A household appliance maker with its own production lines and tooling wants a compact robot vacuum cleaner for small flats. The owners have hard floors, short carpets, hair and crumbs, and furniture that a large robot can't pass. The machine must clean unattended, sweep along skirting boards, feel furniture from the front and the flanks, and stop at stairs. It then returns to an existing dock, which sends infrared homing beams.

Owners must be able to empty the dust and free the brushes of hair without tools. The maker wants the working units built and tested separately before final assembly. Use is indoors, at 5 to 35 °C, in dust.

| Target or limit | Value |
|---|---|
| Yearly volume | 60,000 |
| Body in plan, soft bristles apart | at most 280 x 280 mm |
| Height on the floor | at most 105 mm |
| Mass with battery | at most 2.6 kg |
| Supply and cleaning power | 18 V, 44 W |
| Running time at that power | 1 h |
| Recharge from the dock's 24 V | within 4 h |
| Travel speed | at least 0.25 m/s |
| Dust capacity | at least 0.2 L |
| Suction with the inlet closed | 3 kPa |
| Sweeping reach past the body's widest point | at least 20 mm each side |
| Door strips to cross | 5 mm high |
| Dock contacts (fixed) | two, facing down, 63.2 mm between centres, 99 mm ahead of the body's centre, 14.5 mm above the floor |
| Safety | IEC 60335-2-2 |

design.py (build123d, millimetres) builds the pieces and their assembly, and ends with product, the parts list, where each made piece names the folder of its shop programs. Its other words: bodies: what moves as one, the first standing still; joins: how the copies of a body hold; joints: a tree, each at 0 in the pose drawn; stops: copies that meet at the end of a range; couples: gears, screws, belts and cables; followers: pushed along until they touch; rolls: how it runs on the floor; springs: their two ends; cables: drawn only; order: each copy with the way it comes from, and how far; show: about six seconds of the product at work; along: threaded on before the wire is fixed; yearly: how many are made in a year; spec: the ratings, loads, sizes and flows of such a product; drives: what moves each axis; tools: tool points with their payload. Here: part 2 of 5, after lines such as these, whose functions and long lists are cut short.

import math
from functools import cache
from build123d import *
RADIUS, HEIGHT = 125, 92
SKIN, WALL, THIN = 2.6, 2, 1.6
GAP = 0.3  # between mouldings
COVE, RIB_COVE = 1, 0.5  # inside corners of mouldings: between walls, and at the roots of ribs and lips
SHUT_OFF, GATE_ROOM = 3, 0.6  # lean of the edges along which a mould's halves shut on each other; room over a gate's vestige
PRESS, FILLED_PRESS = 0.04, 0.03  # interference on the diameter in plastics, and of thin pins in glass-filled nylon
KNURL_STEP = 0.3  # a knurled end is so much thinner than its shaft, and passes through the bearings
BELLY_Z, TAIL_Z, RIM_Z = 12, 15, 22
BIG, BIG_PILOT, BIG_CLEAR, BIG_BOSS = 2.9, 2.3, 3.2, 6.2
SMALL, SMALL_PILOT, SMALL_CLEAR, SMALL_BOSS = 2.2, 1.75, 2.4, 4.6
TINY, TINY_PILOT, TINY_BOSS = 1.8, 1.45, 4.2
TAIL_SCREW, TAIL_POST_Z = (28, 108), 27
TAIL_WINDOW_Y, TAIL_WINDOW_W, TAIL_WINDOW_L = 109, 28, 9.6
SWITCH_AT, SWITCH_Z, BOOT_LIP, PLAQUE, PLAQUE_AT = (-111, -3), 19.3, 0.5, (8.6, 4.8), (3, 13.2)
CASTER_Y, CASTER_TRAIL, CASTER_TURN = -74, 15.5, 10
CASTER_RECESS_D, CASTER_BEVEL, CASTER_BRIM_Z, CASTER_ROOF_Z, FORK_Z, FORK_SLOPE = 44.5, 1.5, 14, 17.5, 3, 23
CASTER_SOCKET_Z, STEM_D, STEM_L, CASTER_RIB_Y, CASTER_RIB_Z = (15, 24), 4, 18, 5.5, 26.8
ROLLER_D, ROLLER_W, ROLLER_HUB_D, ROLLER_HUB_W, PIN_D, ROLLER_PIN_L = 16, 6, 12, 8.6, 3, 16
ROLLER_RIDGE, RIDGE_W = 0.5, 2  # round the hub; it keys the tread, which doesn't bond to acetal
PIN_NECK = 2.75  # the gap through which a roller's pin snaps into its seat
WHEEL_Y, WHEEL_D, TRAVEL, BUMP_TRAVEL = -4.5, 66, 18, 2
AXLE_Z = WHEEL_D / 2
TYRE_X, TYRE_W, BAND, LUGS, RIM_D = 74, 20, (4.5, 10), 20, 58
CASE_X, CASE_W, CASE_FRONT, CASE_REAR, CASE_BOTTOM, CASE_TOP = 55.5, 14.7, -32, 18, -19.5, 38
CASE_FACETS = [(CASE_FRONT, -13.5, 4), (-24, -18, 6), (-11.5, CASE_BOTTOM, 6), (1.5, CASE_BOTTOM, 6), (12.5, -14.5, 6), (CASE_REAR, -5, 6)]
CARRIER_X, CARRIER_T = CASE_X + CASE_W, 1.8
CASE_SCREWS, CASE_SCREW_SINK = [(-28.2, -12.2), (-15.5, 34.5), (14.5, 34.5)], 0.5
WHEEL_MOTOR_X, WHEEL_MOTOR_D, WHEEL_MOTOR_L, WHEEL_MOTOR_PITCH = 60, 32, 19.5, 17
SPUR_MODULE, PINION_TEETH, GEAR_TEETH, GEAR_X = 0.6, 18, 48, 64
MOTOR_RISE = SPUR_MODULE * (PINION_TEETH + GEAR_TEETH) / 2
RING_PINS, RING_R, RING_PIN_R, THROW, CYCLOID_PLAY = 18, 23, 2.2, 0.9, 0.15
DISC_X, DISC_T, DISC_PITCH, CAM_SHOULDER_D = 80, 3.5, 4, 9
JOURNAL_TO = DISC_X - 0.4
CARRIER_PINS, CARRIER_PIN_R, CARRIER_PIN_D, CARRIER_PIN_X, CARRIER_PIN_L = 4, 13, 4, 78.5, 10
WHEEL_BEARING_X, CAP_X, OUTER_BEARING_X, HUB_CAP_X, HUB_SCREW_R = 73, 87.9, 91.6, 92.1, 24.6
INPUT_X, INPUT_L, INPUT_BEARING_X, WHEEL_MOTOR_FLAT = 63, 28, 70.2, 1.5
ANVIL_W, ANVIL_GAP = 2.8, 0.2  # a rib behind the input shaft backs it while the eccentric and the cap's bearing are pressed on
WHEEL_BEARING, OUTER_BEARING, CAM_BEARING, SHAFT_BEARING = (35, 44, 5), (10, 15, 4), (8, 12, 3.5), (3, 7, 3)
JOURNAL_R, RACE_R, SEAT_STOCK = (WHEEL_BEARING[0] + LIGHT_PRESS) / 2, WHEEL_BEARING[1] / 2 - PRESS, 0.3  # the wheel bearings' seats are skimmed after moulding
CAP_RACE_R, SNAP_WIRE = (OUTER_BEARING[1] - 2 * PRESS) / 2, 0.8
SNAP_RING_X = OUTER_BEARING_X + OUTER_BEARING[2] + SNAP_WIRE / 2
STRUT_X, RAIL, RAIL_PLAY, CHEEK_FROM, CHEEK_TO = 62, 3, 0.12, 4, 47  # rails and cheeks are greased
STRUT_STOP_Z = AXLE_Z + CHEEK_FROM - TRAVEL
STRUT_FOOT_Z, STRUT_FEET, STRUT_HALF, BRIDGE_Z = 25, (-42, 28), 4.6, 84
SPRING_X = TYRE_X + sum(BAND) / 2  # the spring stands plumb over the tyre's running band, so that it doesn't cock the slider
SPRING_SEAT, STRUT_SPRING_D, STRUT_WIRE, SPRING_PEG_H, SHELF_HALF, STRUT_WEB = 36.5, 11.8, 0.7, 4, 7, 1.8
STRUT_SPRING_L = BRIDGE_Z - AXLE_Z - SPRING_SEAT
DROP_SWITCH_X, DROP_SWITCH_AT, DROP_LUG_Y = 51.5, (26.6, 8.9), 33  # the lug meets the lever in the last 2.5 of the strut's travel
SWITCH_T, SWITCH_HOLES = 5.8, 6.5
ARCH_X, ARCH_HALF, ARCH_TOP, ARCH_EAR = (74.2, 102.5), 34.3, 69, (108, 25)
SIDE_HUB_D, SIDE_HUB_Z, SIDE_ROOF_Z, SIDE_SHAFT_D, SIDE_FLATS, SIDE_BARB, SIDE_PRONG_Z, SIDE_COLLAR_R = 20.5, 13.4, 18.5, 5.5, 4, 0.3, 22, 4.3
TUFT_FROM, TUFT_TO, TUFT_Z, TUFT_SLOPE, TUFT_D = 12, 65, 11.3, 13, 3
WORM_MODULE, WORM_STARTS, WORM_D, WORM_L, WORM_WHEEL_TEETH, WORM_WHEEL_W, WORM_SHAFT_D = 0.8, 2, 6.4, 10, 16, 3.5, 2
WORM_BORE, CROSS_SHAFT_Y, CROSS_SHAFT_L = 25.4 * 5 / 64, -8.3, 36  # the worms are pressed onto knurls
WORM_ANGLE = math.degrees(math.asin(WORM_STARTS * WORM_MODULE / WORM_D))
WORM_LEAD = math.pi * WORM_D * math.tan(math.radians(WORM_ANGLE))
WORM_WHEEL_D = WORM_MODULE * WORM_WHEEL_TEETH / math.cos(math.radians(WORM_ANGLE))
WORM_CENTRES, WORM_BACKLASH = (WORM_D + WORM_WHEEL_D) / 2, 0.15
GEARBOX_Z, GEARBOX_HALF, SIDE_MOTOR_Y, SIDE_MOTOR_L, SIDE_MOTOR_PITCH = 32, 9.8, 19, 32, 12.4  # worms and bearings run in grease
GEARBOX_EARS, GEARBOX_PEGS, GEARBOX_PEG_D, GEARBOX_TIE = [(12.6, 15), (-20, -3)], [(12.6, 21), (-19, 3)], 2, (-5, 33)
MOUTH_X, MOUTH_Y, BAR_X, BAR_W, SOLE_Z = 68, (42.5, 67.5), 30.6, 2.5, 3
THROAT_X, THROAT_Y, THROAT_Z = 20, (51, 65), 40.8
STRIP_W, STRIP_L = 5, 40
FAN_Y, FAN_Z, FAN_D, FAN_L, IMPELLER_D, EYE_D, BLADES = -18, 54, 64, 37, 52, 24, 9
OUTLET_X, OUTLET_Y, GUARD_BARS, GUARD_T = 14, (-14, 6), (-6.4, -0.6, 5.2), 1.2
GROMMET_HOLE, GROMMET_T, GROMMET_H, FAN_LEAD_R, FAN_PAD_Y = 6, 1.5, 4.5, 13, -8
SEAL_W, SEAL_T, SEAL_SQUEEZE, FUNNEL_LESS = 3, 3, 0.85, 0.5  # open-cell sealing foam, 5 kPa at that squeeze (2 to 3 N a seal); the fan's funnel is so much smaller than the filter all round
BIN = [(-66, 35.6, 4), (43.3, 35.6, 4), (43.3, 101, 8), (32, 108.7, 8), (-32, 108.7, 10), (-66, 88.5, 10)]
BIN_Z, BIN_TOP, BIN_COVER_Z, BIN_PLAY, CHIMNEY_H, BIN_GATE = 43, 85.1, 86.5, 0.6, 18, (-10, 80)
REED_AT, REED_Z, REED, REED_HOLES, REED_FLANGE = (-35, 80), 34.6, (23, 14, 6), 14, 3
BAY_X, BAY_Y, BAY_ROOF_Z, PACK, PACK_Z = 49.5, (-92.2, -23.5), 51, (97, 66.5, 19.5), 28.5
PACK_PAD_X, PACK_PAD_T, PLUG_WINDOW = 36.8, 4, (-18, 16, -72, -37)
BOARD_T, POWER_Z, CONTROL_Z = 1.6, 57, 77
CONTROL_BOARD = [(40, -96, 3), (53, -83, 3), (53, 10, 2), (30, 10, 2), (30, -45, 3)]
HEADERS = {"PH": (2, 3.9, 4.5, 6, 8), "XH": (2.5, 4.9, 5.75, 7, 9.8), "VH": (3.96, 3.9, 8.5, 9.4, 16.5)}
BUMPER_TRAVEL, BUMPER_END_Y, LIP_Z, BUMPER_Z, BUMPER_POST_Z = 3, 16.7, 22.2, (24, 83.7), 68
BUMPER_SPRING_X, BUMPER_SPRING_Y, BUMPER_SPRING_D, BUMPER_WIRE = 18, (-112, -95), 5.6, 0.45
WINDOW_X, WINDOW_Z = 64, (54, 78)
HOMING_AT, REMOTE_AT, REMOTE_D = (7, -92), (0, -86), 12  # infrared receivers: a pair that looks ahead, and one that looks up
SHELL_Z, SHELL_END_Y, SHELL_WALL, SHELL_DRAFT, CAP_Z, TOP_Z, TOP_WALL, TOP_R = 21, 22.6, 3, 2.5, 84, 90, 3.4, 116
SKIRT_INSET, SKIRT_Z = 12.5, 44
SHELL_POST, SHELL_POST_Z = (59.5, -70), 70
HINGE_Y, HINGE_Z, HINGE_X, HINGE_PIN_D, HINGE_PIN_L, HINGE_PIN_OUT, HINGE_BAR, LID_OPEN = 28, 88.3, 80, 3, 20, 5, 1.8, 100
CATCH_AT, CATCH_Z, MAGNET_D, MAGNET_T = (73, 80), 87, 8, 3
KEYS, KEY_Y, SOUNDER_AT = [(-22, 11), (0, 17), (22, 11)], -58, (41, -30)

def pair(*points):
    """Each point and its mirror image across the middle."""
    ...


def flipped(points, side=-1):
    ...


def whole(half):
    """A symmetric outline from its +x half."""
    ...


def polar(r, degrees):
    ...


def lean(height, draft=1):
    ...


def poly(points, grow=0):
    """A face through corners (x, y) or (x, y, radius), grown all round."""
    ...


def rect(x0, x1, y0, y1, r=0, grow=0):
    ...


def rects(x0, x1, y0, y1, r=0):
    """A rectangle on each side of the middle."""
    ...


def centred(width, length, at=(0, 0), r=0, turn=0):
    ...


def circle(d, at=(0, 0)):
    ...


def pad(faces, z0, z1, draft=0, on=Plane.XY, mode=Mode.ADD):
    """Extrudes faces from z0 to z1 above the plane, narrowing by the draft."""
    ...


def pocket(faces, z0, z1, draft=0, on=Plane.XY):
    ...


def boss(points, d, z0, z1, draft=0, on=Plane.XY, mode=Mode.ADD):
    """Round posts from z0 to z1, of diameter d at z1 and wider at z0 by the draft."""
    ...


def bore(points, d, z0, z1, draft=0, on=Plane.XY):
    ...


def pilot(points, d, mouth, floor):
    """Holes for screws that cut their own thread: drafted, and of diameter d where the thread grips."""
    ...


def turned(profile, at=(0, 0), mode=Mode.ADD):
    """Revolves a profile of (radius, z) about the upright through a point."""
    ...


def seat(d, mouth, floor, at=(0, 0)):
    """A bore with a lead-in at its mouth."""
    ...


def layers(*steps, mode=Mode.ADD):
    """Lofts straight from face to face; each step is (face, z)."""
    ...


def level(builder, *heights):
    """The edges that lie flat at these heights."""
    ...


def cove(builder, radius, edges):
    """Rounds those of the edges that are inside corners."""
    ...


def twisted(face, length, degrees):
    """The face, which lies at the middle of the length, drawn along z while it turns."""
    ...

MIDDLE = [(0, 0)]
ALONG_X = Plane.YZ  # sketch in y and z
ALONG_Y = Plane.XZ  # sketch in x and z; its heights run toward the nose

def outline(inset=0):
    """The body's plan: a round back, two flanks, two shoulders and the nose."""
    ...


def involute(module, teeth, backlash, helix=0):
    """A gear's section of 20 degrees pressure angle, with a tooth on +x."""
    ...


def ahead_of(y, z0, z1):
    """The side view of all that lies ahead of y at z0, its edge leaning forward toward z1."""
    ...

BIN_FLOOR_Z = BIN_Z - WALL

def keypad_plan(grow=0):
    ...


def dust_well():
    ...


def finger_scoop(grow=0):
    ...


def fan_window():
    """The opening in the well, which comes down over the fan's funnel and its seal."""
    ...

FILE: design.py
def make_upper_shell():
    under, nose, far, around = TOP_Z - TOP_WALL, HEIGHT - HINGE_Z, RADIUS + 5, BIN_PLAY + SHELL_WALL
    with BuildPart() as room:
        pad(outline(SHELL_WALL), SHELL_Z, HEIGHT - SHELL_WALL, SHELL_DRAFT)
        pocket(rect(-far, far, -far, far), under, HEIGHT)
        fillet(level(room, under), COVE)
        add(finger_scoop(WALL), mode=Mode.SUBTRACT)
    with BuildPart() as skirt:  # inner wall behind the bumper, notched for the range sensors
        pad(Pos(0, BUMPER_TRAVEL) * outline(SKIRT_INSET), under, RIM_Z + 5, 0.55)
        layers((Pos(0, BUMPER_TRAVEL) * outline(SKIRT_INSET + 3.2), under), (Pos(0, BUMPER_TRAVEL) * outline(SKIRT_INSET + 2.6), RIM_Z + 5), mode=Mode.SUBTRACT)
        pad(poly([(-far, under), (-far, SKIRT_Z), (6, SKIRT_Z), (7, RIM_Z + 5), (HINGE_Y + 4, RIM_Z + 5), (HINGE_Y + 5, under)]), -far, far, on=ALONG_X, mode=Mode.INTERSECT)
        pocket(rect(-WINDOW_X - 3, WINDOW_X + 3, -far, -80), SKIRT_Z, CONTROL_Z, 1)
    with BuildPart() as ribs:  # under the roof
        pad(outline(2 * SHELL_WALL), under, under + 1)
        pad([*rects(74, 76, -88, WHEEL_Y - 12), *rects(74, 76, WHEEL_Y + 12, 20), *rects(98, 100, -54, 56), *rects(56, 99, -47, -45), *rects(75, 99, WHEEL_Y - 14, WHEEL_Y - 12),
             *rects(75, 99, WHEEL_Y + 12, WHEEL_Y + 14), *[rect(x, BIN[0][0] - 2, y - 1, y + 1) for x, y in ((-104, 48), (-92, 66))]], under, under - 6, 0.6)
        pad(rects(9, 11, FAN_Y - 6, FAN_Y - GAP + 0.1), under, FAN_Z + 22, 0.6)  # the fan leans on these when the dust case or a knock pushes it forward
        pad(rect(-1, 1, SKIRT_INSET + BUMPER_TRAVEL + 1 - RADIUS, CONTROL_BOARD[0][1] - 0.6), under, CONTROL_Z - 9, 0.6)  # shades each homing receiver from the other's side
        boss(pair(SHELL_POST), BIG_BOSS, under, SHELL_POST_Z, 0.6)
        cove(ribs, COVE, level(ribs, under))
    with BuildPart() as well:  # of the dust case
        pad(poly(BIN, around + 2), under, under + 1)
        layers((poly(BIN, around), BIN_FLOOR_Z), (poly(BIN, around + lean(under - BIN_FLOOR_Z)), under))
        cove(well, COVE, level(well, under))
    with BuildPart() as shell:
        pad(outline(), SHELL_Z, HEIGHT, SHELL_DRAFT)
        fillet(shell.faces().sort_by(Axis.Z)[-1].edges(), 5)
        add(room.part, mode=Mode.SUBTRACT)
        pocket(outline(2.1), SHELL_Z, RIM_Z + 2.1, 1)  # rebate for the chassis
        pocket(ahead_of(SHELL_END_Y, SHELL_Z, CAP_Z), -far, far, on=ALONG_X)
        bore(MIDDLE, 2 * (TOP_R + 0.7), HEIGHT, TOP_Z)
        add(skirt.part)
        cove(shell, RIB_COVE, [edge for edge in level(shell, under) if (edge @ 0.5).Y < HINGE_Y + 12])
        add([ribs.part, well.part])
        # hinge trough and catches
        pad(poly([(HINGE_Y - 6, under), (HINGE_Y - 5.7, HINGE_Z - nose - 2.1, 4), (HINGE_Y + 5.7, HINGE_Z - nose - 2.1, 4), (HINGE_Y + 6, under)]), -HINGE_X - WALL, HINGE_X + WALL, on=ALONG_X)
        pad([centred(7, 7, (side * (HINGE_X + 3.5), HINGE_Y), 1) for side in (1, -1)], under, HINGE_Z - 3.3)
        boss(pair(CATCH_AT), MAGNET_D + 7, under, CATCH_Z - WALL, 1)
        boss(pair(CATCH_AT), MAGNET_D + 4, CATCH_Z - WALL, CATCH_Z - MAGNET_T - WALL, 1)
        boss(pair(TAIL_SCREW), BIG_BOSS - 0.4, BIN_FLOOR_Z, TAIL_POST_Z, 0.6)
        add(dust_well(), mode=Mode.SUBTRACT)
        cove(shell, COVE, level(shell, BIN_Z))
        for x in (BIN[0][0] + 6, BIN[1][0] - 6):  # wedges that lead the dust case down past the fan's seal
            layers((rect(x - 1.2, x + 1.2, BIN[0][1] - WALL, bin_front(BIN_Z) - GAP), BIN_Z), (rect(x - 0.7, x + 0.7, BIN[0][1] - WALL, bin_front(TOP_Z) - GAP), TOP_Z))
        add(finger_scoop(), mode=Mode.SUBTRACT)
        pocket(poly([(HINGE_Y - 4.3, TOP_Z), (HINGE_Y - 4, HINGE_Z - nose - GAP, 3.5), (HINGE_Y + 4, HINGE_Z - nose - GAP, 3.5), (HINGE_Y + 4.3, TOP_Z)]), -HINGE_X, HINGE_X, on=ALONG_X)
        pocket(rect(HINGE_Y - 1.6, HINGE_Y + 1.6, HINGE_Z - 1.6, TOP_Z + 2, 1.6), -HINGE_X - HINGE_PIN_OUT - GAP, HINGE_X + HINGE_PIN_OUT + GAP, on=ALONG_X)
        add(fan_window(), mode=Mode.SUBTRACT)
        bore([BIN_GATE], 8, BIN_Z, BIN_Z - GATE_ROOM, 30)  # dimple under the dust case's gate
        pocket(rect(-THROAT_X, THROAT_X, *THROAT_Y, 0.1, SEAL_W + 1), BIN_FLOOR_Z, BIN_Z)
        bore(pair(CATCH_AT), MAGNET_D + 4, TOP_Z, CATCH_Z, 1)
        bore(pair(CATCH_AT), MAGNET_D + 0.1, CATCH_Z, CATCH_Z - MAGNET_T)
        pilot(pair(TAIL_SCREW), BIG_PILOT, TAIL_POST_Z, BIN_FLOOR_Z)
        pilot(pair(SHELL_POST), BIG_PILOT, SHELL_POST_Z, under)
        pocket(keypad_plan(0.2), TOP_Z, TOP_Z - 0.8)
        pocket(circle(REMOTE_D + 4 + 2 * GATE_ROOM, REMOTE_AT), TOP_Z, TOP_Z - 1.2)
        pocket([circle(9, SOUNDER_AT), circle(REMOTE_D + 1, REMOTE_AT), *[circle(d + 5, (x, KEY_Y)) for x, d in KEYS]], under, TOP_Z)  # the keypad flexes round each key
    return shell.part


LID_STOP_Y = HINGE_Y - (HEIGHT - HINGE_Z) * math.tan(math.radians(LID_OPEN / 2))


def make_top_panel():
    with BuildPart() as panel:
        boss(MIDDLE, 2 * TOP_R, 0, WALL)
        chamfer(panel.edges().sort_by(Axis.Z)[-1], 0.6)
        pocket(poly(whole([(HINGE_X, LID_STOP_Y), (HINGE_X, HINGE_Y + 8), (RADIUS, HINGE_Y + 8), (RADIUS, RADIUS)])), 0, WALL)
        pocket([circle(REMOTE_D + GAP, REMOTE_AT), *[circle(d + 2 * GAP, (x, KEY_Y)) for x, d in KEYS]], 0, WALL)
        with Locations(SOUNDER_AT), PolarLocations(3, 6):
            Cylinder(0.8, 2 * WALL, mode=Mode.SUBTRACT)
    return panel.part


def make_receiver_window():
    """Its brim lies between the shell and the top panel."""
    r = REMOTE_D / 2
    with BuildPart() as window:
        turned([(0, 0.4), (r - 1.5, 0.4), (r - 1, -1.2), (r + 2, -1.2), (r + 2, 0), (r, 0), (r - 0.05, WALL, 0.4), (0, WALL)])
    return window.part


HINGE_PIN_X = HINGE_X + HINGE_PIN_OUT - HINGE_PIN_L


def make_lid():
    """Built about its hinge."""
    nose, half = HEIGHT - HINGE_Z, HINGE_X - GAP
    catch, magnet = pair((CATCH_AT[0], CATCH_AT[1] - HINGE_Y)), CATCH_Z + GAP - HINGE_Z
    with BuildPart() as lid:
        boss([(0, -HINGE_Y)], 2 * TOP_R, nose - WALL, nose)
        chamfer(lid.edges().sort_by(Axis.Z)[-1], 0.6)
        pad(poly(whole([(half, 0), (half, 8.9), (RADIUS, 8.9), (RADIUS, RADIUS)])), 0, nose, mode=Mode.INTERSECT)
        pad(poly([(HINGE_BAR, 0), (HINGE_BAR, nose), (-nose, nose, nose), (-nose, 0)]), -half, half, on=ALONG_X)
        for side in (1, -1):
            pad(poly([(nose, -nose, nose), (nose, nose), (-nose, nose, nose), (-nose, -nose, nose)]), side * (HINGE_PIN_X - THIN), side * half, on=ALONG_X)
            bore(MIDDLE, HINGE_PIN_D + 0.05, side * half, side * HINGE_PIN_X, on=ALONG_X)
        boss(catch, MAGNET_D + 2.8, nose - WALL, magnet)
        bore(catch, MAGNET_D + 0.1, magnet, magnet + MAGNET_T)
        pad(rects(30, 31.4, THROAT_Y[0] - HINGE_Y, THROAT_Y[1] - HINGE_Y), nose - WALL, BIN_COVER_Z + WALL + 0.05 - HINGE_Z)  # these hold the dust case on its seal
    return lid.part


def make_keypad():
    down = CONTROL_Z + BOARD_T + 5.2 - TOP_Z
    with BuildPart() as keypad:
        pad(keypad_plan(), -0.8, 0)
        for x, d in KEYS:
            turned([(0, WALL), (d / 2, WALL, 0.6), (d / 2, -0.8), (2.2, -0.8), (1.9, down), (0, down)], (x, KEY_Y))
    return keypad.part


# ---------------------------------------------------------------- bought parts, modelled to their sizes

def make_screw(d, length, head_d, head_h, point):
    """Pan head screw with a cross recess."""
    with BuildPart() as screw:
        turned([(0, -length), (d / 2 - point * 0.49, -length), (d / 2, point - length), (d / 2, 0), (head_d / 2, 0), (head_d / 2, head_h, head_h * 0.6), (0, head_h)])
        cross = poly([(-0.3 * head_d, head_h), (-0.1 * head_d, 0.3 * head_h), (0.1 * head_d, 0.3 * head_h), (0.3 * head_d, head_h)])
        for plane in (ALONG_X, ALONG_Y):
            pocket(cross, -0.07 * head_d, 0.07 * head_d, on=plane)
    return screw.part


def make_pin(d, length):
    with BuildPart() as pin:
        boss(MIDDLE, d, 0, length)
        chamfer(pin.edges().filter_by(GeomType.CIRCLE), 0.1 * d)
    return pin.part


def make_ring(inside, outside, height):
    with BuildPart() as ring:
        turned([(inside / 2, 0), (outside / 2, 0), (outside / 2, height), (inside / 2, height)])
    return ring.part


def make_inner_ring(size):
    d, outside, width = size
    return make_ring(d, d + 0.32 * (outside - d), width)


def make_outer_ring(size):
    d, outside, width = size
    shield, race = (d + 0.32 * (outside - d)) / 2 + 0.05, outside / 2 - 0.15 * (outside - d)
    with BuildPart() as ring:
        turned([(shield, 0.3), (race, 0.3), (race, 0), (outside / 2, 0), (outside / 2, width), (race, width), (race, width - 0.3), (shield, width - 0.3)])
    return ring.part


def make_snap_ring():
    gap = math.degrees(2 * math.asin(2 / OUTER_BEARING[0]))
    with BuildPart() as ring:
        Torus(OUTER_BEARING[0] / 2, SNAP_WIRE / 2, major_angle=360 - gap, rotation=(0, 0, gap / 2))
    return ring.part


def make_motor(d, length, shaft, collar, pitch, thread, flats=None):
    """Brushed motor: its face lies on z = 0, the can below, with two tapped holes along x."""
    with BuildPart() as motor:
        turned([(0, -length), (d / 2, -length, 0.8), (d / 2, 0, 0.8), (collar / 2, 0), (collar / 2, 1.5), (0, 1.5)])
        if flats:
            pad(centred(2 * d, flats), -length, 2, mode=Mode.INTERSECT)
        pad([centred(0.5, 2, (side * d / 3, 0)) for side in (1, -1)], -length, -length - 2.5)
        bore(MIDDLE, shaft + 0.06, -length, 2)
        bore(pair((pitch / 2, 0)), thread, 0, -3)
    return motor.part


def d_section(d, across):
    """A shaft's section with one flat, on +y."""
    y = across - d / 2
    ends = [(way * math.sqrt(d * d / 4 - y * y), y) for way in (-1, 1)]
    return Face(Wire([Edge.make_three_point_arc(ends[0], (0, -d / 2), ends[1]), Edge.make_line(ends[1], ends[0])]))


def make_armature(shaft, back, front, flat=None):
    with BuildPart() as armature:
        boss(MIDDLE, shaft, -back, front)
        chamfer(armature.edges().sort_by(Axis.Z)[-1], 0.2)
        if flat:
            pocket(rect(-shaft, shaft, flat - shaft / 2, shaft), 1.9, front)
    return armature.part


def make_encoder_board():
    with BuildPart() as board:
        boss(MIDDLE, WHEEL_MOTOR_D - 4, 0, 1)
        bore(MIDDLE, 5, 0, 1)
        pocket([centred(0.6, 2.1, (side * WHEEL_MOTOR_D / 3, 0)) for side in (1, -1)], 0, 1)
        pad([centred(3, 1.5, polar(7.5, turn), turn=turn + 90) for turn in (-45, -135)], 0, -2.6)  # Hall sensors
        pad(centred(9, 4, (0, 10.3)), 0, -2.8)  # six-way socket
    return board.part


def make_microswitch():
    """Lever microswitch 12.8 x 6.5 x 5.8, about its two mounting holes; the lever lies at +y."""
    with BuildPart() as case:
        pad(rect(-6.4, 6.4, -1.5, 5, 0.4), -SWITCH_T / 2, SWITCH_T / 2)
        pad([centred(0.5, 3.5, (x, -3.25)) for x in (-5.08, 0, 5.08)], -0.6, 0.6)
        bore(pair((SWITCH_HOLES / 2, 0)), 2, -SWITCH_T / 2, SWITCH_T / 2)
        bore([LEVER_HINGE], 1.3, -1.7, 1.7)
    return case.part


LEVER_HINGE, LEVER_L, LEVER_LIFT, LEVER_PRESSED = (-5.4, 5.3), 10.8, 17, 2


def make_switch_lever():
    with BuildPart() as lever:
        boss(MIDDLE, 1.2, -1.6, 1.6)
        pad(rect(0, LEVER_L, -0.15, 0.15), -1.6, 1.6)
    return lever.part


def make_rocker_housing():
    """Rocker switch 15 x 10.5 for a cut-out of 13.5 x 8.5; its bezel stands on z = 0."""
    with BuildPart() as housing:
        pad(centred(15, 10.5, r=1), 0, 1.5)
        pad(centred(13.2, 8.2), 0, -10.5)
        catch = -SKIN - BOOT_LIP - 0.05
        wedge = [(6.55, catch), (7.2, catch), (7.2, catch - 0.5), (6.55, -7.9)]
        pad([poly(wedge), poly(flipped(wedge))], -1.9, 1.9, on=ALONG_Y)
        pad([centred(0.8, 2.8, (x, 0)) for x in (0, 5)], -10.5, -16.5)
        pocket(centred(11.2, 6.8), 1.5, -4)
        bore([(0, 0.75)], 1.3, -3.85, 3.85, on=ALONG_Y)
    return housing.part


def make_rocker():
    with BuildPart() as rocker:
        pad(poly([(0, 1.05), (5, 2), (5.4, 0), (5, -2), (-5, -2), (-5.4, 0), (-5, 2)]), -3.25, 3.25, on=ALONG_Y)
        boss(MIDDLE, 1.2, -3.8, 3.8, on=ALONG_Y)
    return rocker.part


def make_switch_boot():
    with BuildPart() as boot:
        pad(centred(19.6, 14, r=1.5), -BOOT_LIP - 0.1, 4.9, 6)  # the bezel squeezes its lip
        fillet(boot.faces().sort_by(Axis.Z)[-1].edges(), 0.8)
        pocket(centred(15, 10.5, r=1), 0, 1.5)
        pocket(centred(14, 9.5, r=1), 1.5, 4.2)
        pocket(centred(13.2, 8.2), -1, 0)
    return boot.part


def make_reed_sensor():
    """Flange-mounting, about the middle between its two holes; the reed lies along x, at +y."""
    length, width, height = REED
    with BuildPart() as sensor:
        pad(rect(-length / 2, length / 2, -4, width - 4, 1), 0, REED_FLANGE)
        pad(rect(-length / 2, length / 2, width - 4 - height, width - 4, 1), 0, height)
        bore(pair((REED_HOLES / 2, 0)), BIG_CLEAR, 0, REED_FLANGE)
    return sensor.part


def make_key_switch():
    with BuildPart() as switch:
        pad(centred(6, 6), 0, 3.5)
        boss(MIDDLE, 3.5, 3.5, 5)
        pad([centred(9, 0.7, (0, y)) for y in (-2.25, 2.25)], 0, 0.3)
    return switch.part


def make_connector(series, ways):
    """A header with its plug in."""
    pitch, ends, width, height, mated = HEADERS[series]
    length = pitch * (ways - 1) + ends
    with BuildPart() as connector:
        pad(centred(length, width), 0, height)
        pad(centred(length - 1.4, width - 1.2), height, mated - 0.8)
        pad(centred(length, width - 0.6), mated - 0.8, mated)
        pocket(centred(length - 3.2, 1, (0, width / 2)), 2, height)  # key
        pocket([centred(1.4, 1.8, (pitch * (k - (ways - 1) / 2), 0)) for k in range(ways)], mated - 1.5, mated)
    return connector.part


def make_pack_connector():
    """A side-entry VH header with its plug in, about its middle pin; the leads leave toward +y."""
    pitch, ends, height, *_ = HEADERS["VH"]
    half = pitch + ends / 2
    with BuildPart() as connector:
        pad(rect(-half, half, -1.2, 9), 0, height)
        pad(rect(0.7 - half, half - 0.7, 9, 16), 0.5, height - 0.6)
        pad(rect(-2.5, 2.5, 8, 15), height - 0.6, height + 0.3)  # latch
        pocket([centred(2.4, 2.8, (pitch * k, height / 2)) for k in (-1, 0, 1)], -16, -14.5, on=ALONG_Y)
    return connector.part


def make_battery():
    """Five 18650 cells side by side in a sleeve, with their protection board upright along the last cell."""
    width, length, height = PACK
    with BuildPart() as pack:
        pad(rect(-width / 2, width / 2, 0, height, height / 2 - 0.05), -length / 2, length / 2, on=ALONG_Y)
        for z in (-2.2, height + 2.2):
            bore([((k - 1.5) * 18.5 - 2, z) for k in range(4)], 6, 3 - length / 2, length / 2 - 3, on=ALONG_Y)
    return pack.part


def make_grommet():
    r, flange = GROMMET_HOLE / 2, (GROMMET_H - GROMMET_T) / 2
    with BuildPart() as grommet:
        turned([(2, 0), (4.5, 0, 0.6), (4.5, flange), (r, flange), (r, flange + GROMMET_T), (4.5, flange + GROMMET_T), (4.5, GROMMET_H, 0.6), (2, GROMMET_H)])
    return grommet.part


def make_mount_sleeve():
    """The screw clamps it, and its flange squeezes the grommet lightly."""
    with BuildPart() as sleeve:
        turned([(1.55, 0), (2, 0), (2, GROMMET_H - GAP), (4, GROMMET_H - GAP), (4, GROMMET_H + 0.5), (1.55, GROMMET_H + 0.5)])
    return sleeve.part


def make_wire_clip():
    """Self-adhesive; the leads run along y."""
    with BuildPart() as clip:
        pad(centred(10, 8, r=1), 0, 0.8)
        pad(poly([(-4, 0.8), (-3.2, 0.8), (-3.2, 5.6, 1), (3.2, 5.6, 1), (3.2, 1.6), (4, 1.6), (4, 6.4, 1.8), (-4, 6.4, 1.8)]), -2, 2, on=ALONG_Y)
    return clip.part



def make_sheet_pad(width, length, thickness, web=0):
    """A die-cut pad or strip; with a web it is a frame."""
    with BuildPart() as cut:
        pad(centred(width, length, r=1), 0, thickness)
        if web:
            pocket(centred(width - 2 * web, length - 2 * web, r=1), 0, thickness)
    return cut.part


def make_battery_pad():
    return make_sheet_pad(12, 56, PACK_PAD_T)


def make_fan_pad():
    return make_sheet_pad(8, 14, 1.5)


def make_light_baffle():
    """Stands between the lamp and the receiver in the tail window, squeezed by the board."""
    return make_sheet_pad(TAIL_WINDOW_L - 2.4, 5.2, 3)


def make_side_strip():
    return make_sheet_pad(STRIP_W, STRIP_L - 3, 2)


def make_rear_strip():
    return make_sheet_pad(2 * MOUTH_X, STRIP_W, 2)


def make_outlet_seal():
    return make_sheet_pad(2 * OUTLET_X + 6, OUTLET_Y[1] - OUTLET_Y[0] + 6, 2, 3)


def make_inlet_seal():
    with BuildPart() as seal:
        pad(filter_plan(SEAL_W - FUNNEL_LESS), 0, SEAL_T)
        pocket(filter_plan(-FUNNEL_LESS), 0, SEAL_T)
    return seal.part


def make_throat_seal():
    return make_sheet_pad(2 * (THROAT_X + SEAL_W), THROAT_Y[1] - THROAT_Y[0] + 2 * SEAL_W, SEAL_T, SEAL_W)


def make_felt_washer():
    return make_ring(SIDE_SHAFT_D + 0.5, 14, 1)

def make_strut_spring():
    return make_ring(STRUT_SPRING_D - 2 * STRUT_WIRE, STRUT_SPRING_D, STRUT_SPRING_L)


def make_bumper_spring():
    return make_ring(BUMPER_SPRING_D - 2 * BUMPER_WIRE, BUMPER_SPRING_D, BUMPER_SPRING_Y[1] - BUMPER_SPRING_Y[0])


# ---------------------------------------------------------------- wheel units: z runs outward along the axle, y is up

def case_plan(grow=0):
    return poly([*CASE_FACETS, (CASE_REAR, CASE_TOP, 3), (CASE_FRONT, CASE_TOP, 3)], grow)


def make_shaft(d, length, thin_end=0):
    """A steel shaft, with a thinner end at z = 0 if its knurl has to pass through a bearing."""
    r, end = d / 2, (d - KNURL_STEP * bool(thin_end)) / 2
    step = [(end, thin_end - 0.3), (r, thin_end)] if thin_end else []
    with BuildPart() as shaft:
        turned([(0, 0), (end - 0.2, 0), (end, 0.3), *step, (r, length - 0.3), (r - 0.2, length), (0, length)])
    return shaft.part


def make_input_shaft():
    return make_shaft(SHAFT_BEARING[0], INPUT_L, INPUT_BEARING_X - INPUT_X)


def make_gear_case(side):
    """The strut's slider, which holds the motor and the first pair of gears."""
    motor, face, middle, slot = [(0, MOTOR_RISE)], WHEEL_MOTOR_X - CASE_X, STRUT_X - CASE_X, RAIL / 2 + RAIL_PLAY
    with BuildPart() as case:
        pad(case_plan(), CASE_W, 0, 1)
        fillet(case.faces().sort_by(Axis.Z)[0].edges(), 1.2)
        pocket(case_plan(-THIN), CASE_W, 1.8, 1)
        cove(case, COVE, level(case, 1.8))
        # inside
        boss(motor, WHEEL_MOTOR_D + 3.4, 1, face + THIN, 1)
        boss(CASE_SCREWS, SMALL_BOSS, 1, CASE_W, 1)
        pad(rect(-ANVIL_W / 2, ANVIL_W / 2, -ANVIL_W / 2, MOTOR_RISE - WHEEL_MOTOR_D / 2 - 0.8, 0.5), INPUT_X - ANVIL_GAP - CASE_X, 1, -1)
        for low in (middle - slot - WALL, middle + slot):  # cheeks of the guide grooves
            pad([rect(CASE_FRONT - RAIL + 0.3, CASE_FRONT + 1, CHEEK_FROM, CHEEK_TO), rect(CASE_REAR - 1, CASE_REAR + RAIL - 0.3, CHEEK_FROM, CHEEK_TO)], low, low + WALL)
        horns = [rect(CASE_FRONT + 0.1, CASE_FRONT + 3, CASE_TOP - 1.7, CHEEK_TO + 0.1), rect(CASE_REAR - 3, CASE_REAR - 0.1, CASE_TOP - 1.7, CHEEK_TO + 0.1)]
        pad(horns, middle + slot + WALL, middle - slot - WALL, 0.6)  # they carry the cheeks on above the case
        lug = [(CASE_REAR - 4.5, -6), (CASE_REAR + 6, -6), (CASE_REAR + 6, -1.4), (CASE_REAR + RAIL - 0.3, -1.4), (CASE_REAR + RAIL - 0.3, 3), (CASE_REAR - 1, 3), (CASE_REAR - 1, 1), (CASE_REAR - 4.5, 1)]
        pad(poly(lug), -DROP_LUG_Y, -DROP_LUG_Y - WALL, on=ALONG_Y)  # works the drop switch
        bore(motor, WHEEL_MOTOR_D + 0.3, 0, face, 1)
        bore(motor, 8.1, face, face + THIN)
        bore(pair((WHEEL_MOTOR_PITCH / 2, MOTOR_RISE)), 2.2, face, face + THIN)
        pilot(CASE_SCREWS, SMALL_PILOT, CASE_W, 1.8)
        if side < 0:
            mirror(about=Plane.YZ, mode=Mode.REPLACE)
    return case.part


CARRIER_PIN_PLACES = [polar(CARRIER_PIN_R, 45 + k * 360 / CARRIER_PINS) for k in range(CARRIER_PINS)]


def spring_peg(x, y, way):
    """A seat and a hollow peg for the strut's spring, which stands on y and runs that way from it."""
    peg, tip = STRUT_SPRING_D - 2 * STRUT_WIRE - 0.6, y + way * SPRING_PEG_H
    boss([(0, x)], STRUT_SPRING_D + 1, -y + way, -y, on=ALONG_Y)
    boss([(0, x)], peg - 0.5, -y, -tip, 4, ALONG_Y)
    bore([(0, x)], peg - 4, -tip, -y, 1, ALONG_Y)


def make_carrier(side, stock=0):
    """Lid of the gear case and stub axle of the wheel, with a bracket over the tyre for the strut's spring."""
    plate, shoulder, top, journal = CARRIER_T, WHEEL_BEARING_X - CARRIER_X, JOURNAL_TO - CARRIER_X, JOURNAL_R
    with BuildPart() as carrier:
        pad([case_plan(), circle(RIM_D + 3)], 0, plate)
        turned([(25.2, plate), (26.4, plate), (26.3, 6), (25.3, 6)])  # hair guard
        cove(carrier, RIB_COVE, level(carrier, plate))
        pad(rect(-SHELF_HALF - 0.5, SHELF_HALF + 0.5, WHEEL_D / 2 + 1, SPRING_SEAT - 0.1), plate, SPRING_X + SHELF_HALF - CARRIER_X, 0.6)
        spring_peg(SPRING_X - CARRIER_X, SPRING_SEAT, 1)
        turned([(0, plate), (journal + 1.2, plate), (journal + 1.2, shoulder), (journal + stock, shoulder), (journal + stock, top - 3.2 * (0.5 + stock)), (journal - 0.5, top), (0, top)])
        turned([(5.4, 0), (journal - 1.8, 0), (journal - 2, top - WALL, COVE), (5.6, top - WALL, COVE)], mode=Mode.SUBTRACT)
        boss(CARRIER_PIN_PLACES, CARRIER_PIN_D + 2.6, top - 1, 1.4, 1)
        for place in CARRIER_PIN_PLACES:
            seat(CARRIER_PIN_D + 0.04, top, CARRIER_PIN_X - CARRIER_X, place)
        pilot(CARRIER_PIN_PLACES, SMALL_PILOT, CARRIER_PIN_X - CARRIER_X, 3)
        seat(SHAFT_BEARING[1] - PRESS, 0, SHAFT_BEARING[2] + 0.1)
        bore(MIDDLE, 5.6, top, SHAFT_BEARING[2], 1)
        bore(CASE_SCREWS, SMALL_CLEAR, 0, plate)
        bore(CASE_SCREWS, SMALL_BOSS, plate, plate - CASE_SCREW_SINK, 1)  # the heads lie sunk, clear of the tyre
        if side < 0:
            mirror(about=Plane.YZ, mode=Mode.REPLACE)
    return carrier.part


def make_carrier_cap():
    shoulder, stub, groove = OUTER_BEARING_X - CAP_X, (OUTER_BEARING[0] + PRESS) / 2, SNAP_RING_X - CAP_X
    end = groove + 1.6
    with BuildPart() as cap:
        turned([(0, 0), (CARRIER_PIN_R + 4.5, 0), (CARRIER_PIN_R + 4.5, WALL), (stub + 0.7, WALL), (stub + 0.7, shoulder), (stub, shoulder), (stub, end - 0.6), (stub - 0.5, end), (0, end)])
        with Locations((0, 0, groove)):  # for a snap ring DIN 7993 A10
            Torus(OUTER_BEARING[0] / 2 + 0.1, SNAP_WIRE / 2 + 0.1, mode=Mode.SUBTRACT)
        bore(CARRIER_PIN_PLACES, CARRIER_PIN_D + 0.04, 0, CARRIER_PIN_X + CARRIER_PIN_L - CAP_X)
        bore(CARRIER_PIN_PLACES, SMALL_CLEAR, 0, WALL)
        seat(SHAFT_BEARING[1] - PRESS, 0, SHAFT_BEARING[2])
        bore(MIDDLE, 5.6, SHAFT_BEARING[2], end - 1.8, 1)
    return cap.part


def make_pinion():
    with BuildPart() as pinion:
        pad(involute(SPUR_MODULE, PINION_TEETH, 0.06), 0, 5)
        boss(MIDDLE, 5.6, 0, -1.4)
        pocket(d_section(2 - PRESS, WHEEL_MOTOR_FLAT - PRESS), -1.4, 5)
        bore(MIDDLE, 2.05, -1.4, -1.1, 40)
    return pinion.part


def make_spur_gear():
    rim = SPUR_MODULE * (GEAR_TEETH / 2 - 1.25) - THIN
    with BuildPart() as gear:
        pad(involute(SPUR_MODULE, GEAR_TEETH, 0.06), 0, 4)
        turned([(3.6, 0), (rim, 0), (rim - 0.1, 2.2), (3.7, 2.2)], mode=Mode.SUBTRACT)
        boss(MIDDLE, 7.2, 0, INPUT_X - GEAR_X)
        boss(MIDDLE, 6, 4, INPUT_BEARING_X - GEAR_X - 0.3)
        seat(SHAFT_BEARING[0] - KNURL_STEP - PRESS, INPUT_BEARING_X - GEAR_X - 0.3, INPUT_X - GEAR_X)
    return gear.part


def make_eccentric():
    """Two journals, half a turn apart, with a lens-shaped collar that meets only their bearings' inner rings; its sleeve stops on the shaft's inner bearing."""
    sleeve = INPUT_BEARING_X + SHAFT_BEARING[2] - DISC_X
    with BuildPart() as cam:
        boss([(THROW, 0)], CAM_BEARING[0] + PRESS, 0, DISC_T)
        boss([(-THROW, 0)], CAM_BEARING[0] + PRESS, DISC_PITCH, DISC_PITCH + DISC_T)
        chamfer([cam.edges().sort_by(Axis.Z)[k] for k in (0, -1)], 0.3)
        pad((circle(CAM_SHOULDER_D, (THROW, 0)) & circle(CAM_SHOULDER_D, (-THROW, 0))).face(), DISC_T, DISC_PITCH)
        boss(MIDDLE, 5, 0, sleeve, 0.6)
        bore(MIDDLE, SHAFT_BEARING[0] + 0.2, sleeve, 0, 0.6)
        seat(SHAFT_BEARING[0] - PRESS, -0.3, DISC_PITCH + DISC_T)
    return cam.part


def cycloid(t):
    """A point of the disc's outline, t radians round it from the hollow that faces the throw."""
    centre = Vector(*polar(RING_R, math.degrees(t))) - Vector(*polar(THROW, math.degrees(RING_PINS * t)))
    normal = Vector(*polar(RING_R, math.degrees(t))) - Vector(*polar(THROW * RING_PINS, math.degrees(RING_PINS * t)))
    return centre - normal.normalized() * (RING_PIN_R + CYCLOID_PLAY)


def make_cycloid_disc():
    lobes, steps = RING_PINS - 1, (0, 0.04, 0.09, 0.15, 0.23, 0.35, 0.5, 0.65, 0.77, 0.85, 0.91, 0.96, 1)
    with BuildPart() as disc:
        with BuildSketch():
            for_lobe = lambda k: Edge.make_spline([cycloid(2 * math.pi * (k + step) / lobes) for step in steps])
            add(Face(Wire([for_lobe(k) for k in range(lobes)])))
            with Locations(*CARRIER_PIN_PLACES):
                Circle(CARRIER_PIN_D / 2 + THROW + CYCLOID_PLAY / 2, mode=Mode.SUBTRACT)
        extrude(amount=DISC_T)
        seat(CAM_BEARING[1] - PRESS, 0, DISC_T)
    return disc.part


HUB_SCREWS = [polar(HUB_SCREW_R + 0.7, turn) for turn in (60, 180, 300)]


def tyre_keys():
    return [centred(1.6, 3, polar(RIM_D / 2, 30 + 60 * k), turn=30 + 60 * k) for k in range(6)]


def make_wheel_hub(stock=0):
    """The rim, with the reducer's ring of pins moulded inside it."""
    web, rim, race = WHEEL_BEARING_X + WHEEL_BEARING[2] - TYRE_X, RIM_D / 2, RACE_R
    floor, ring, low = JOURNAL_TO - TYRE_X, DISC_X + DISC_PITCH + DISC_T - TYRE_X, WHEEL_BEARING_X - TYRE_X
    with BuildPart() as hub:
        turned([(rim, 0), (rim - 0.2, TYRE_W), (rim - 1.6, TYRE_W), (rim - 1.8, floor), (RING_R + 2.5, floor), (RING_R + 2.4, ring), (RING_R + 0.6, ring), (RING_R + 0.5, floor),
                (race - 1.4, floor), (race - 1.6, web), (race - stock, web), (race - stock, low + 0.3 + stock), (race + 0.3, low), (race + 1.8, low), (race + 1.9, web), (rim - 1.9, web), (rim - 1.8, 0)])
        boss([polar(RING_R, k * 360 / RING_PINS) for k in range(RING_PINS)], 2 * RING_PIN_R - 0.02, floor, ring)
        boss(HUB_SCREWS, SMALL_BOSS, floor, HUB_CAP_X - TYRE_X, 0.6)
        pilot(HUB_SCREWS, SMALL_PILOT, HUB_CAP_X - TYRE_X, floor + 1)
        pad(tyre_keys(), 0, 3)
    return hub.part


def make_hub_cap(stock=0):
    """Its shoulder lies inboard of the bearing and the hub's outboard of the other, so that the wheel is located both ways."""
    seat_z, race = OUTER_BEARING_X - HUB_CAP_X, CAP_RACE_R
    low, top = seat_z - 1.3, seat_z + OUTER_BEARING[2]
    with BuildPart() as cap:
        turned([(race - 0.7, low), (race + 1.8, low), (race + 1.9, 0), (RIM_D / 2 - 1.75, 0), (RIM_D / 2 - 1.75, 1.8), (race + 4, 1.8), (race + 1.8, top),
                (race + 0.3, top), (race - stock, top - 0.3 - stock), (race - stock, seat_z), (race - 0.7, seat_z)])
        bore(HUB_SCREWS, SMALL_CLEAR, 0, 1.8)
    return cap.part


def make_tyre():
    r, block, root = WHEEL_D / 2, WHEEL_D / 2 - 0.7, WHEEL_D / 2 - 2.4
    lugs = lambda width, shift: [centred(3, width, polar(block - 1.5, (k + shift) * 360 / LUGS), turn=(k + shift) * 360 / LUGS) for k in range(LUGS)]
    with BuildPart() as tyre:
        turned([(RIM_D / 2, 0), (root, 0), (root, BAND[0]), (r - 0.4, BAND[0]), (r, BAND[0] + 1), (r, BAND[1] - 1), (r - 0.4, BAND[1]), (root, BAND[1]),
                (root - 0.3, TYRE_W), (RIM_D / 2 - 0.2, TYRE_W)])
        pad(lugs(5.6, 0.5), BAND[0], 0, 2)
        pad(lugs(4, 0), BAND[1], TYRE_W, 2)
        pocket(tyre_keys(), 0, 3)
    return tyre.part


DROP_SWITCH_SCREW, DROP_SWITCH_PEG = ((DROP_SWITCH_AT[0] + way * SWITCH_HOLES / 2, DROP_SWITCH_AT[1]) for way in (-1, 1))


def drop_switch_plate(side=1):
    x, y = DROP_SWITCH_AT
    return rect(side * (CASE_REAR + RAIL + 0.2), side * (x + 6), y - 3, y + 4)


def make_strut_frame(side):
    """Two rails under a bridge, whose shelf takes the spring and is backed by the shell."""
    front, rear, half = CASE_FRONT - 0.1, CASE_REAR + 0.1, STRUT_HALF
    low, foot, bridge = STRUT_STOP_Z - AXLE_Z, STRUT_FOOT_Z - AXLE_Z, BRIDGE_Z - AXLE_Z
    a, b, plate = front - RAIL, rear + RAIL, DROP_SWITCH_X + SWITCH_T / 2 - STRUT_X
    section = [(a, low), (a, bridge), (b, bridge), (b, low), (b + 2.2, low), (b + 2.2, foot), (STRUT_FEET[1] + 3.5, foot), (STRUT_FEET[1] + 3.5, foot + 2.5), (b + 2.2, foot + 2.5, 0.6),
               (b + 2.2, bridge + 2.4, 3), (a - 2.2, bridge + 2.4, 3), (a - 2.2, foot + 2.5, 0.6), (STRUT_FEET[0] - 3.5, foot + 2.5), (STRUT_FEET[0] - 3.5, foot), (a - 2.2, foot), (a - 2.2, low)]
    with BuildPart() as frame:
        layers((poly(section, -lean(half, 0.7)), -half), (poly(section), 0), (poly(section, -lean(half, 0.7)), half))
        pad([rect(a - 1, front, low, bridge + 1), rect(rear, b + 1, low, bridge + 1)], -RAIL / 2, RAIL / 2)
        pad(rect(front + 4, rear - 4, CASE_TOP + BUMP_TRAVEL, bridge + 1), -STRUT_WEB / 2, STRUT_WEB / 2)  # web: its edge is the upper stop
        shelf = [(SHELF_HALF + WALL, bridge + 2.4), (SHELF_HALF + WALL, bridge - 4), (SHELF_HALF, bridge - 4), (SHELF_HALF, bridge + 0.1)]
        pad(poly(whole(shelf)), 0, SPRING_X + SHELF_HALF - STRUT_X, 0.6)
        spring_peg(SPRING_X - STRUT_X, bridge, -1)
        bore([(at, 0) for at in STRUT_FEET], BIG_CLEAR, -foot + 1, -foot - 3.5, on=ALONG_Y)
        # plate of the drop switch
        pad(drop_switch_plate(), plate, 0.4 - half)
        pad((drop_switch_plate() & rect(b, b + 2.2, low, bridge)).face(), plate, 0)
        boss([DROP_SWITCH_SCREW], TINY_BOSS - 0.2, plate, -1.4)
        boss([DROP_SWITCH_PEG], 1.9, plate, plate - 3)
        pilot([DROP_SWITCH_SCREW], TINY_PILOT, plate, plate + 4.8)
        if side < 0:
            mirror(about=Plane.YZ, mode=Mode.REPLACE)
    return frame.part


def arch_front_view():
    width, high = ARCH_X[1] + WALL - ARCH_X[0], ARCH_TOP + WALL - RIM_Z
    return poly([(0, 0), (width, 0), (width - lean(high, 0.7), high), (lean(high, SHUT_OFF), high)])


def arch_notch():
    """The strut's spring passes here."""
    return rect(-5, SPRING_X + SHELF_HALF + 1 - ARCH_X[0], -SHELF_HALF - 2.6, SHELF_HALF + 2.6, 1)


def make_wheel_arch():
    (inner, outer), high = ARCH_X, ARCH_TOP - RIM_Z
    side_view = lambda grow: poly(whole([(ARCH_HALF + grow, -5), (ARCH_HALF + grow - lean(high + 5, 0.7), high + grow, 30 + grow)]))
    with BuildPart() as room:
        pad(side_view(0), -2, outer - inner + 1, on=ALONG_X)
        pad(poly([(-2, -1), (outer - inner, -1), (outer - inner - lean(high, 0.7), high + 1), (-2, high + 1)]), -50, 50, on=ALONG_Y, mode=Mode.INTERSECT)
        fillet(room.faces().sort_by(Axis.X)[-1].edges(), COVE)
    ears = [(ARCH_EAR[0] - inner, way * ARCH_EAR[1]) for way in (1, -1)]
    with BuildPart() as arch:
        pad(side_view(WALL), -1, outer + WALL - inner + 1, on=ALONG_X)
        pad(arch_front_view(), -50, 50, on=ALONG_Y, mode=Mode.INTERSECT)
        pad([rect(outer - inner + 1, x + 3, y - 3, y + 3, 0.5) for x, y in ears], 0, THIN)
        add(room.part, mode=Mode.SUBTRACT)
        pocket(arch_notch(), high - 3, high + WALL)
        bore(ears, SMALL_CLEAR, 0, THIN)
    return arch.part


# ---------------------------------------------------------------- caster and rollers

def make_caster_fork():
    """Built about the swivel, with the floor at z = 0; the roller trails toward +x. One slope runs from the brim to the underside, and lifts it over a sill."""
    top, axle, half, brim = CASTER_SOCKET_Z[0] - 0.1, ROLLER_D / 2, ROLLER_HUB_W / 2 + 0.3, CASTER_BRIM_Z
    body = [(-11, -11, 10.9), (CASTER_TRAIL + 5.5, -11, 2), (CASTER_TRAIL + 5.5, 11, 2), (-11, 11, 10.9)]
    hollow = [(2, -11, 2.8), (CASTER_TRAIL - 1.5, -11, 2.8), (CASTER_TRAIL - 1.5, 11, 2.8), (2, 11, 2.8)]
    with BuildPart() as fork:
        turned([(0, 8.2), (10, 8.2), (17, 11.2, 8), (19.2, 13), (19.2, brim), (0, brim)])
        layers((poly(body, -0.9), FORK_Z), (poly(body), brim))
        boss(MIDDLE, CASTER_RECESS_D - 3.4, brim, FORK_Z, 1, mode=Mode.INTERSECT)
        turned([(0, 10), (9.6, 10), (15.8, 12.6), (17.5, brim), (0, brim)], mode=Mode.SUBTRACT)
        layers((poly(hollow, -2.7), 6), (poly(hollow, -2.2), brim), mode=Mode.SUBTRACT)
        pad(rect(CASTER_TRAIL - axle - 1.9, 18, -half - 1.3, half + 1.3), 5.9, brim, 0.6)  # walls round the roller's slot
        turned([(0, FORK_Z), (7.7, FORK_Z), (7.4, 12), (4.1, 12), (4, top), (0, top)])
        pocket(poly([(-12, FORK_Z), (-10 + (8.2 - FORK_Z) / lean(1, FORK_SLOPE), FORK_Z), (-12, 8.2 + lean(2, FORK_SLOPE))]), -12, 12, on=ALONG_Y)
        turned([(3.2, FORK_Z), (6.2, FORK_Z), (6, 10), (3.5, 10)], mode=Mode.SUBTRACT)
        pad([centred(3.4, 1, polar(4.7, turn), turn=turn) for turn in range(30, 390, 60)], 10.5, 7.6)
        seat(STEM_D - 2 * PRESS, top, FORK_Z)  # the stem's knurl bites here
        bore(MIDDLE, STEM_D + 0.2, FORK_Z, FORK_Z + 3, 1)
        pocket(rect(CASTER_TRAIL - axle - 0.6, 25, -half, half), FORK_Z - 1, top + 3, 0.6)
        pocket([poly([(x, way * y, 0.4) for x, y in ((4.5, 9), (7.5, 5.8), (12, 5.8), (12, 9))]) for way in (1, -1)], FORK_Z, FORK_Z + 1)
        pocket(pin_slot(CASTER_TRAIL, axle), -ROLLER_PIN_L / 2 - 0.1, ROLLER_PIN_L / 2 + 0.1, on=ALONG_Y)
    return fork.part


def pin_slot(x, z):
    """The side view of a seat for a roller's pin, which snaps in from below."""
    r, neck = PIN_D / 2, PIN_NECK / 2
    return (circle(PIN_D, (x, z)) + poly([(x - neck, z), (x - neck, z - r), (x - r - 0.9, z - 5.1), (x + r + 0.9, z - 5.1), (x + neck, z - r), (x + neck, z)])).face()


def make_caster_stem():
    with BuildPart() as stem:
        turned([(0, -STEM_L), (STEM_D / 2 - 0.3, -STEM_L), (STEM_D / 2, 0.5 - STEM_L), (STEM_D / 2, 0, 0.2), (3.5, 0, 0.3), (3.5, 1.6, 0.4), (0, 1.6)])
    return stem.part


def make_roller_hub():
    with BuildPart() as hub:
        half = [(PIN_D / 2 + 0.08, ROLLER_HUB_W / 2), (3, ROLLER_HUB_W / 2), (3.2, 1), (ROLLER_HUB_D / 2 - 1.3, 1), (ROLLER_HUB_D / 2 - 1.2, ROLLER_W / 2 + 0.5), (ROLLER_HUB_D / 2, ROLLER_W / 2 + 0.5), (ROLLER_HUB_D / 2, ROLLER_W / 2)]
        turned([*half, *[(ROLLER_HUB_D / 2 + ROLLER_RIDGE, way * RIDGE_W / 2) for way in (1, -1)], *[(r, -z) for r, z in half[::-1]]])
    return hub.part


def make_roller_tread():
    with BuildPart() as tread:
        r = ROLLER_HUB_D / 2
        turned([(r, -ROLLER_W / 2), (ROLLER_D / 2, -ROLLER_W / 2, 1.5), (ROLLER_D / 2, ROLLER_W / 2, 1.5), (r, ROLLER_W / 2),
                *[(r + ROLLER_RIDGE, way * RIDGE_W / 2) for way in (1, -1)]])
    return tread.part


# ---------------------------------------------------------------- side brushes

def worm_groove(r):
    """Half the width of the worm's groove at a radius."""
    return WORM_LEAD / WORM_STARTS / 4 + 0.05 + lean(r - WORM_D / 2, 20)


def make_worm():  # right-handed
    tip, root, pitch, half = WORM_D / 2 + WORM_MODULE, WORM_D / 2 - 1.25 * WORM_MODULE, WORM_LEAD / WORM_STARTS, worm_groove
    groove = Plane.XZ * poly([(root, -half(root)), (tip + 0.2, -half(tip + 0.2)), (tip + 0.2, half(tip + 0.2)), (root, half(root))])
    turn = Solid.sweep(groove, Wire([Edge.make_helix(WORM_LEAD, WORM_LEAD, WORM_D / 2)]), is_frenet=True)
    with BuildPart() as worm:
        boss(MIDDLE, 2 * tip, -WORM_L / 2, WORM_L / 2)
        for k in range(-4, 3):
            add(Pos(0, 0, k * pitch) * turn, mode=Mode.SUBTRACT, clean=False)
        seat(WORM_BORE, WORM_L / 2, -WORM_L / 2)
    return worm.part


WORM_WHEEL_TWIST = math.degrees(WORM_WHEEL_W * math.tan(math.radians(WORM_ANGLE)) / (WORM_WHEEL_D / 2))


def worm_wheel_rim(teeth):
    with BuildPart() as rim:
        if teeth:
            add(twisted(involute(WORM_MODULE, WORM_WHEEL_TEETH, WORM_BACKLASH, WORM_ANGLE), WORM_WHEEL_W, WORM_WHEEL_TWIST))
        else:
            boss(MIDDLE, WORM_WHEEL_D + 2 * WORM_MODULE, -WORM_WHEEL_W / 2, WORM_WHEEL_W / 2)
    return rim.part


def make_worm_wheel(teeth=True):
    with BuildPart() as wheel:
        add(worm_wheel_rim(teeth))
        sleeve = WORM_L / 2 - SIDE_MOTOR_Y  # its end is the second worm's shoulder
        boss(MIDDLE, 5, 0, 3.5)
        boss(MIDDLE, 5, 0, sleeve, 0.6)
        bore(MIDDLE, WORM_SHAFT_D + 0.4, sleeve, -3.5, 0.6)
        seat(WORM_SHAFT_D - PRESS, 3.5, -3.5)
    return wheel.part


def make_cross_shaft():
    return make_shaft(WORM_SHAFT_D, CROSS_SHAFT_L)


def flatted(grow=0):
    return (circle(SIDE_SHAFT_D + 2 * grow) & centred(SIDE_FLATS + 2 * grow, 2 * SIDE_SHAFT_D)).face()


def make_output_wheel(teeth=True):
    """Second worm wheel and shaft of the side brush in one, built about the wheel's middle."""
    inside, drive = GEARBOX_HALF - THIN - 0.25, SIDE_ROOF_Z - 0.5 - GEARBOX_Z
    catch, r, root = SIDE_HUB_Z - GEARBOX_Z, SIDE_SHAFT_D / 2 - 0.05, SIDE_PRONG_Z - GEARBOX_Z
    with BuildPart() as barbs:
        turned([(0, catch), (r, catch), (r + SIDE_BARB, catch - SIDE_BARB), (r + SIDE_BARB, catch - 0.5), (r - 0.2, catch - 1.7), (0, catch - 1.7)])
        pad(centred(SIDE_FLATS - 0.6, 2 * SIDE_SHAFT_D), catch, catch - 1.7, mode=Mode.INTERSECT)
    with BuildPart() as wheel:
        add(worm_wheel_rim(teeth))
        for way in (1, -1):
            boss(MIDDLE, 7, 0, way * inside, 1)
            boss(MIDDLE, SIDE_SHAFT_D + 0.2, way * inside, way * GEARBOX_HALF, 0.6)
        boss(MIDDLE, SIDE_SHAFT_D, -GEARBOX_HALF, drive, 1)
        pad(flatted(), drive, catch - 1.7, 0.6)
        add(barbs.part)
        pocket(centred(2 * SIDE_SHAFT_D, 2.3), catch - 1.7, root, 0.6)  # two prongs spring into the hub; their barbs' ramps of 45 degrees let go at about 15 N
        bore(MIDDLE, 2.4, GEARBOX_HALF, root + 1.5, 0.6)
    return wheel.part


def gearbox_plan(grow=0):
    edge = -WORM_CENTRES - 8
    return poly([(8.2, -8.2, 8), (8.2, SIDE_MOTOR_Y + 9.4, 3), (edge, SIDE_MOTOR_Y + 9.4, 1.5), (edge, SIDE_MOTOR_Y - 6, 1), (edge + 3, SIDE_MOTOR_Y - 9, 0), (edge + 3, -8.2, 1.5)], grow)


def gearbox_half(way):
    """The lower (-1) or upper (1) half of a side brush's gearbox, split along its cross shaft.."""
    floor, shaft = way * (GEARBOX_HALF - THIN), -WORM_CENTRES
    with BuildPart() as half:
        pad(gearbox_plan(THIN), 0, way * GEARBOX_HALF, 1)
        pad([rect(min(x - 3.3, 0), max(x + 3.3, 0), y - 3.3, peg_y + 2.6, 2) for (x, y), (_, peg_y) in zip(GEARBOX_EARS, GEARBOX_PEGS)], 0, way * WALL)
        pad(rect(GEARBOX_TIE[0] - 3, GEARBOX_TIE[0] + 3, SIDE_MOTOR_Y, GEARBOX_TIE[1] + 2.8, 2), 0, way * WALL)
        pocket(gearbox_plan(), 0, floor, 1)
        ends = [(-8.6, -WORM_L / 2 - 0.2), (SIDE_MOTOR_Y + 3.7, SIDE_MOTOR_Y + 6.5)]
        pad([rect(shaft - 2, shaft + 2, y0, y1) for y0, y1 in ends], floor, 0, 0.6)
        bore([(shaft, 0)], WORM_SHAFT_D + 0.15, 0.1 - CROSS_SHAFT_Y, -SIDE_MOTOR_Y - 9, on=ALONG_Y)
        bore(MIDDLE, SIDE_SHAFT_D + 0.4, 0, way * GEARBOX_HALF)
        bore(GEARBOX_EARS, BIG_CLEAR, 0, way * WALL)
        if way < 0:
            boss([(0, SIDE_MOTOR_Y)], 3.6, floor, -WORM_L / 2 - 0.2, 1)  # takes the first worm's thrust
            for peg in GEARBOX_PEGS:
                turned([(0, 0), (GEARBOX_PEG_D / 2, 0), (GEARBOX_PEG_D / 2, WALL - 0.4), (GEARBOX_PEG_D / 2 - 0.3, WALL), (0, WALL)], peg)
            boss([GEARBOX_TIE], SMALL_BOSS, -WALL, -6.5, 0.6)
            pilot([GEARBOX_TIE], SMALL_PILOT, 0, -5.4)
        else:
            for peg in GEARBOX_PEGS:
                seat(GEARBOX_PEG_D + 0.2, 0, WALL, peg)
            bore([GEARBOX_TIE], SMALL_CLEAR, 0, WALL)
            bore([(0, SIDE_MOTOR_Y)], 6.2, 0, GEARBOX_HALF)
            bore([(0, SIDE_MOTOR_Y + end * SIDE_MOTOR_PITCH / 2) for end in (1, -1)], 2.2, 0, GEARBOX_HALF)
    return half.part


def make_gearbox(side, way):
    with BuildPart() as box:
        add(gearbox_half(way))
        if side < 0:
            mirror(about=Plane.YZ, mode=Mode.REPLACE)
    return box.part


def arm_plane(turn):
    """Its z runs out along a tuft, from the tuft's root."""
    return Plane(Rot(0, 0, turn) * Plane((TUFT_FROM, 0, TUFT_Z - SIDE_HUB_Z), (0, 1, 0), (math.cos(math.radians(TUFT_SLOPE)), 0, -math.sin(math.radians(TUFT_SLOPE)))).location)


def make_side_hub():
    top, r = SIDE_ROOF_Z - 1.1 - SIDE_HUB_Z, SIDE_HUB_D / 2
    with BuildPart() as hub:
        turned([(0, -2.6), (SIDE_COLLAR_R, -2.6), (SIDE_COLLAR_R, 0), (r, 0, 0.8), (r, top - 1), (r - 1.4, top - 1), (r - 1.4, THIN), (4.5, THIN), (4.5, top), (0, top)])
        pocket(flatted(0.03), top, 0, 0.6)
        pocket((circle(SIDE_SHAFT_D + 0.9) & centred(SIDE_FLATS + 0.1, 2 * SIDE_SHAFT_D)).face(), 0, -2.6)  # its edge takes the shaft's barbs
    return hub.part


def make_spider():
    """Three soft arms, moulded round the hub and the tufts."""
    with BuildPart() as spider:
        turned([(SIDE_COLLAR_R, 0), (SIDE_COLLAR_R, -2.4), (9, -2.4, 1.2), (9, 0)])
        for turn in (0, 120, 240):
            pad(Rot(0, 0, turn) * poly([(4.6, -3.4), (TUFT_FROM, -1.9), (TUFT_FROM, 1.9), (4.6, 3.4)]), 0, -2.8)
            pad(centred(5.8, 4.4, r=1.8), -1, 7, on=arm_plane(turn))
            bore(MIDDLE, TUFT_D, 1, 7, on=arm_plane(turn))
    return spider.part
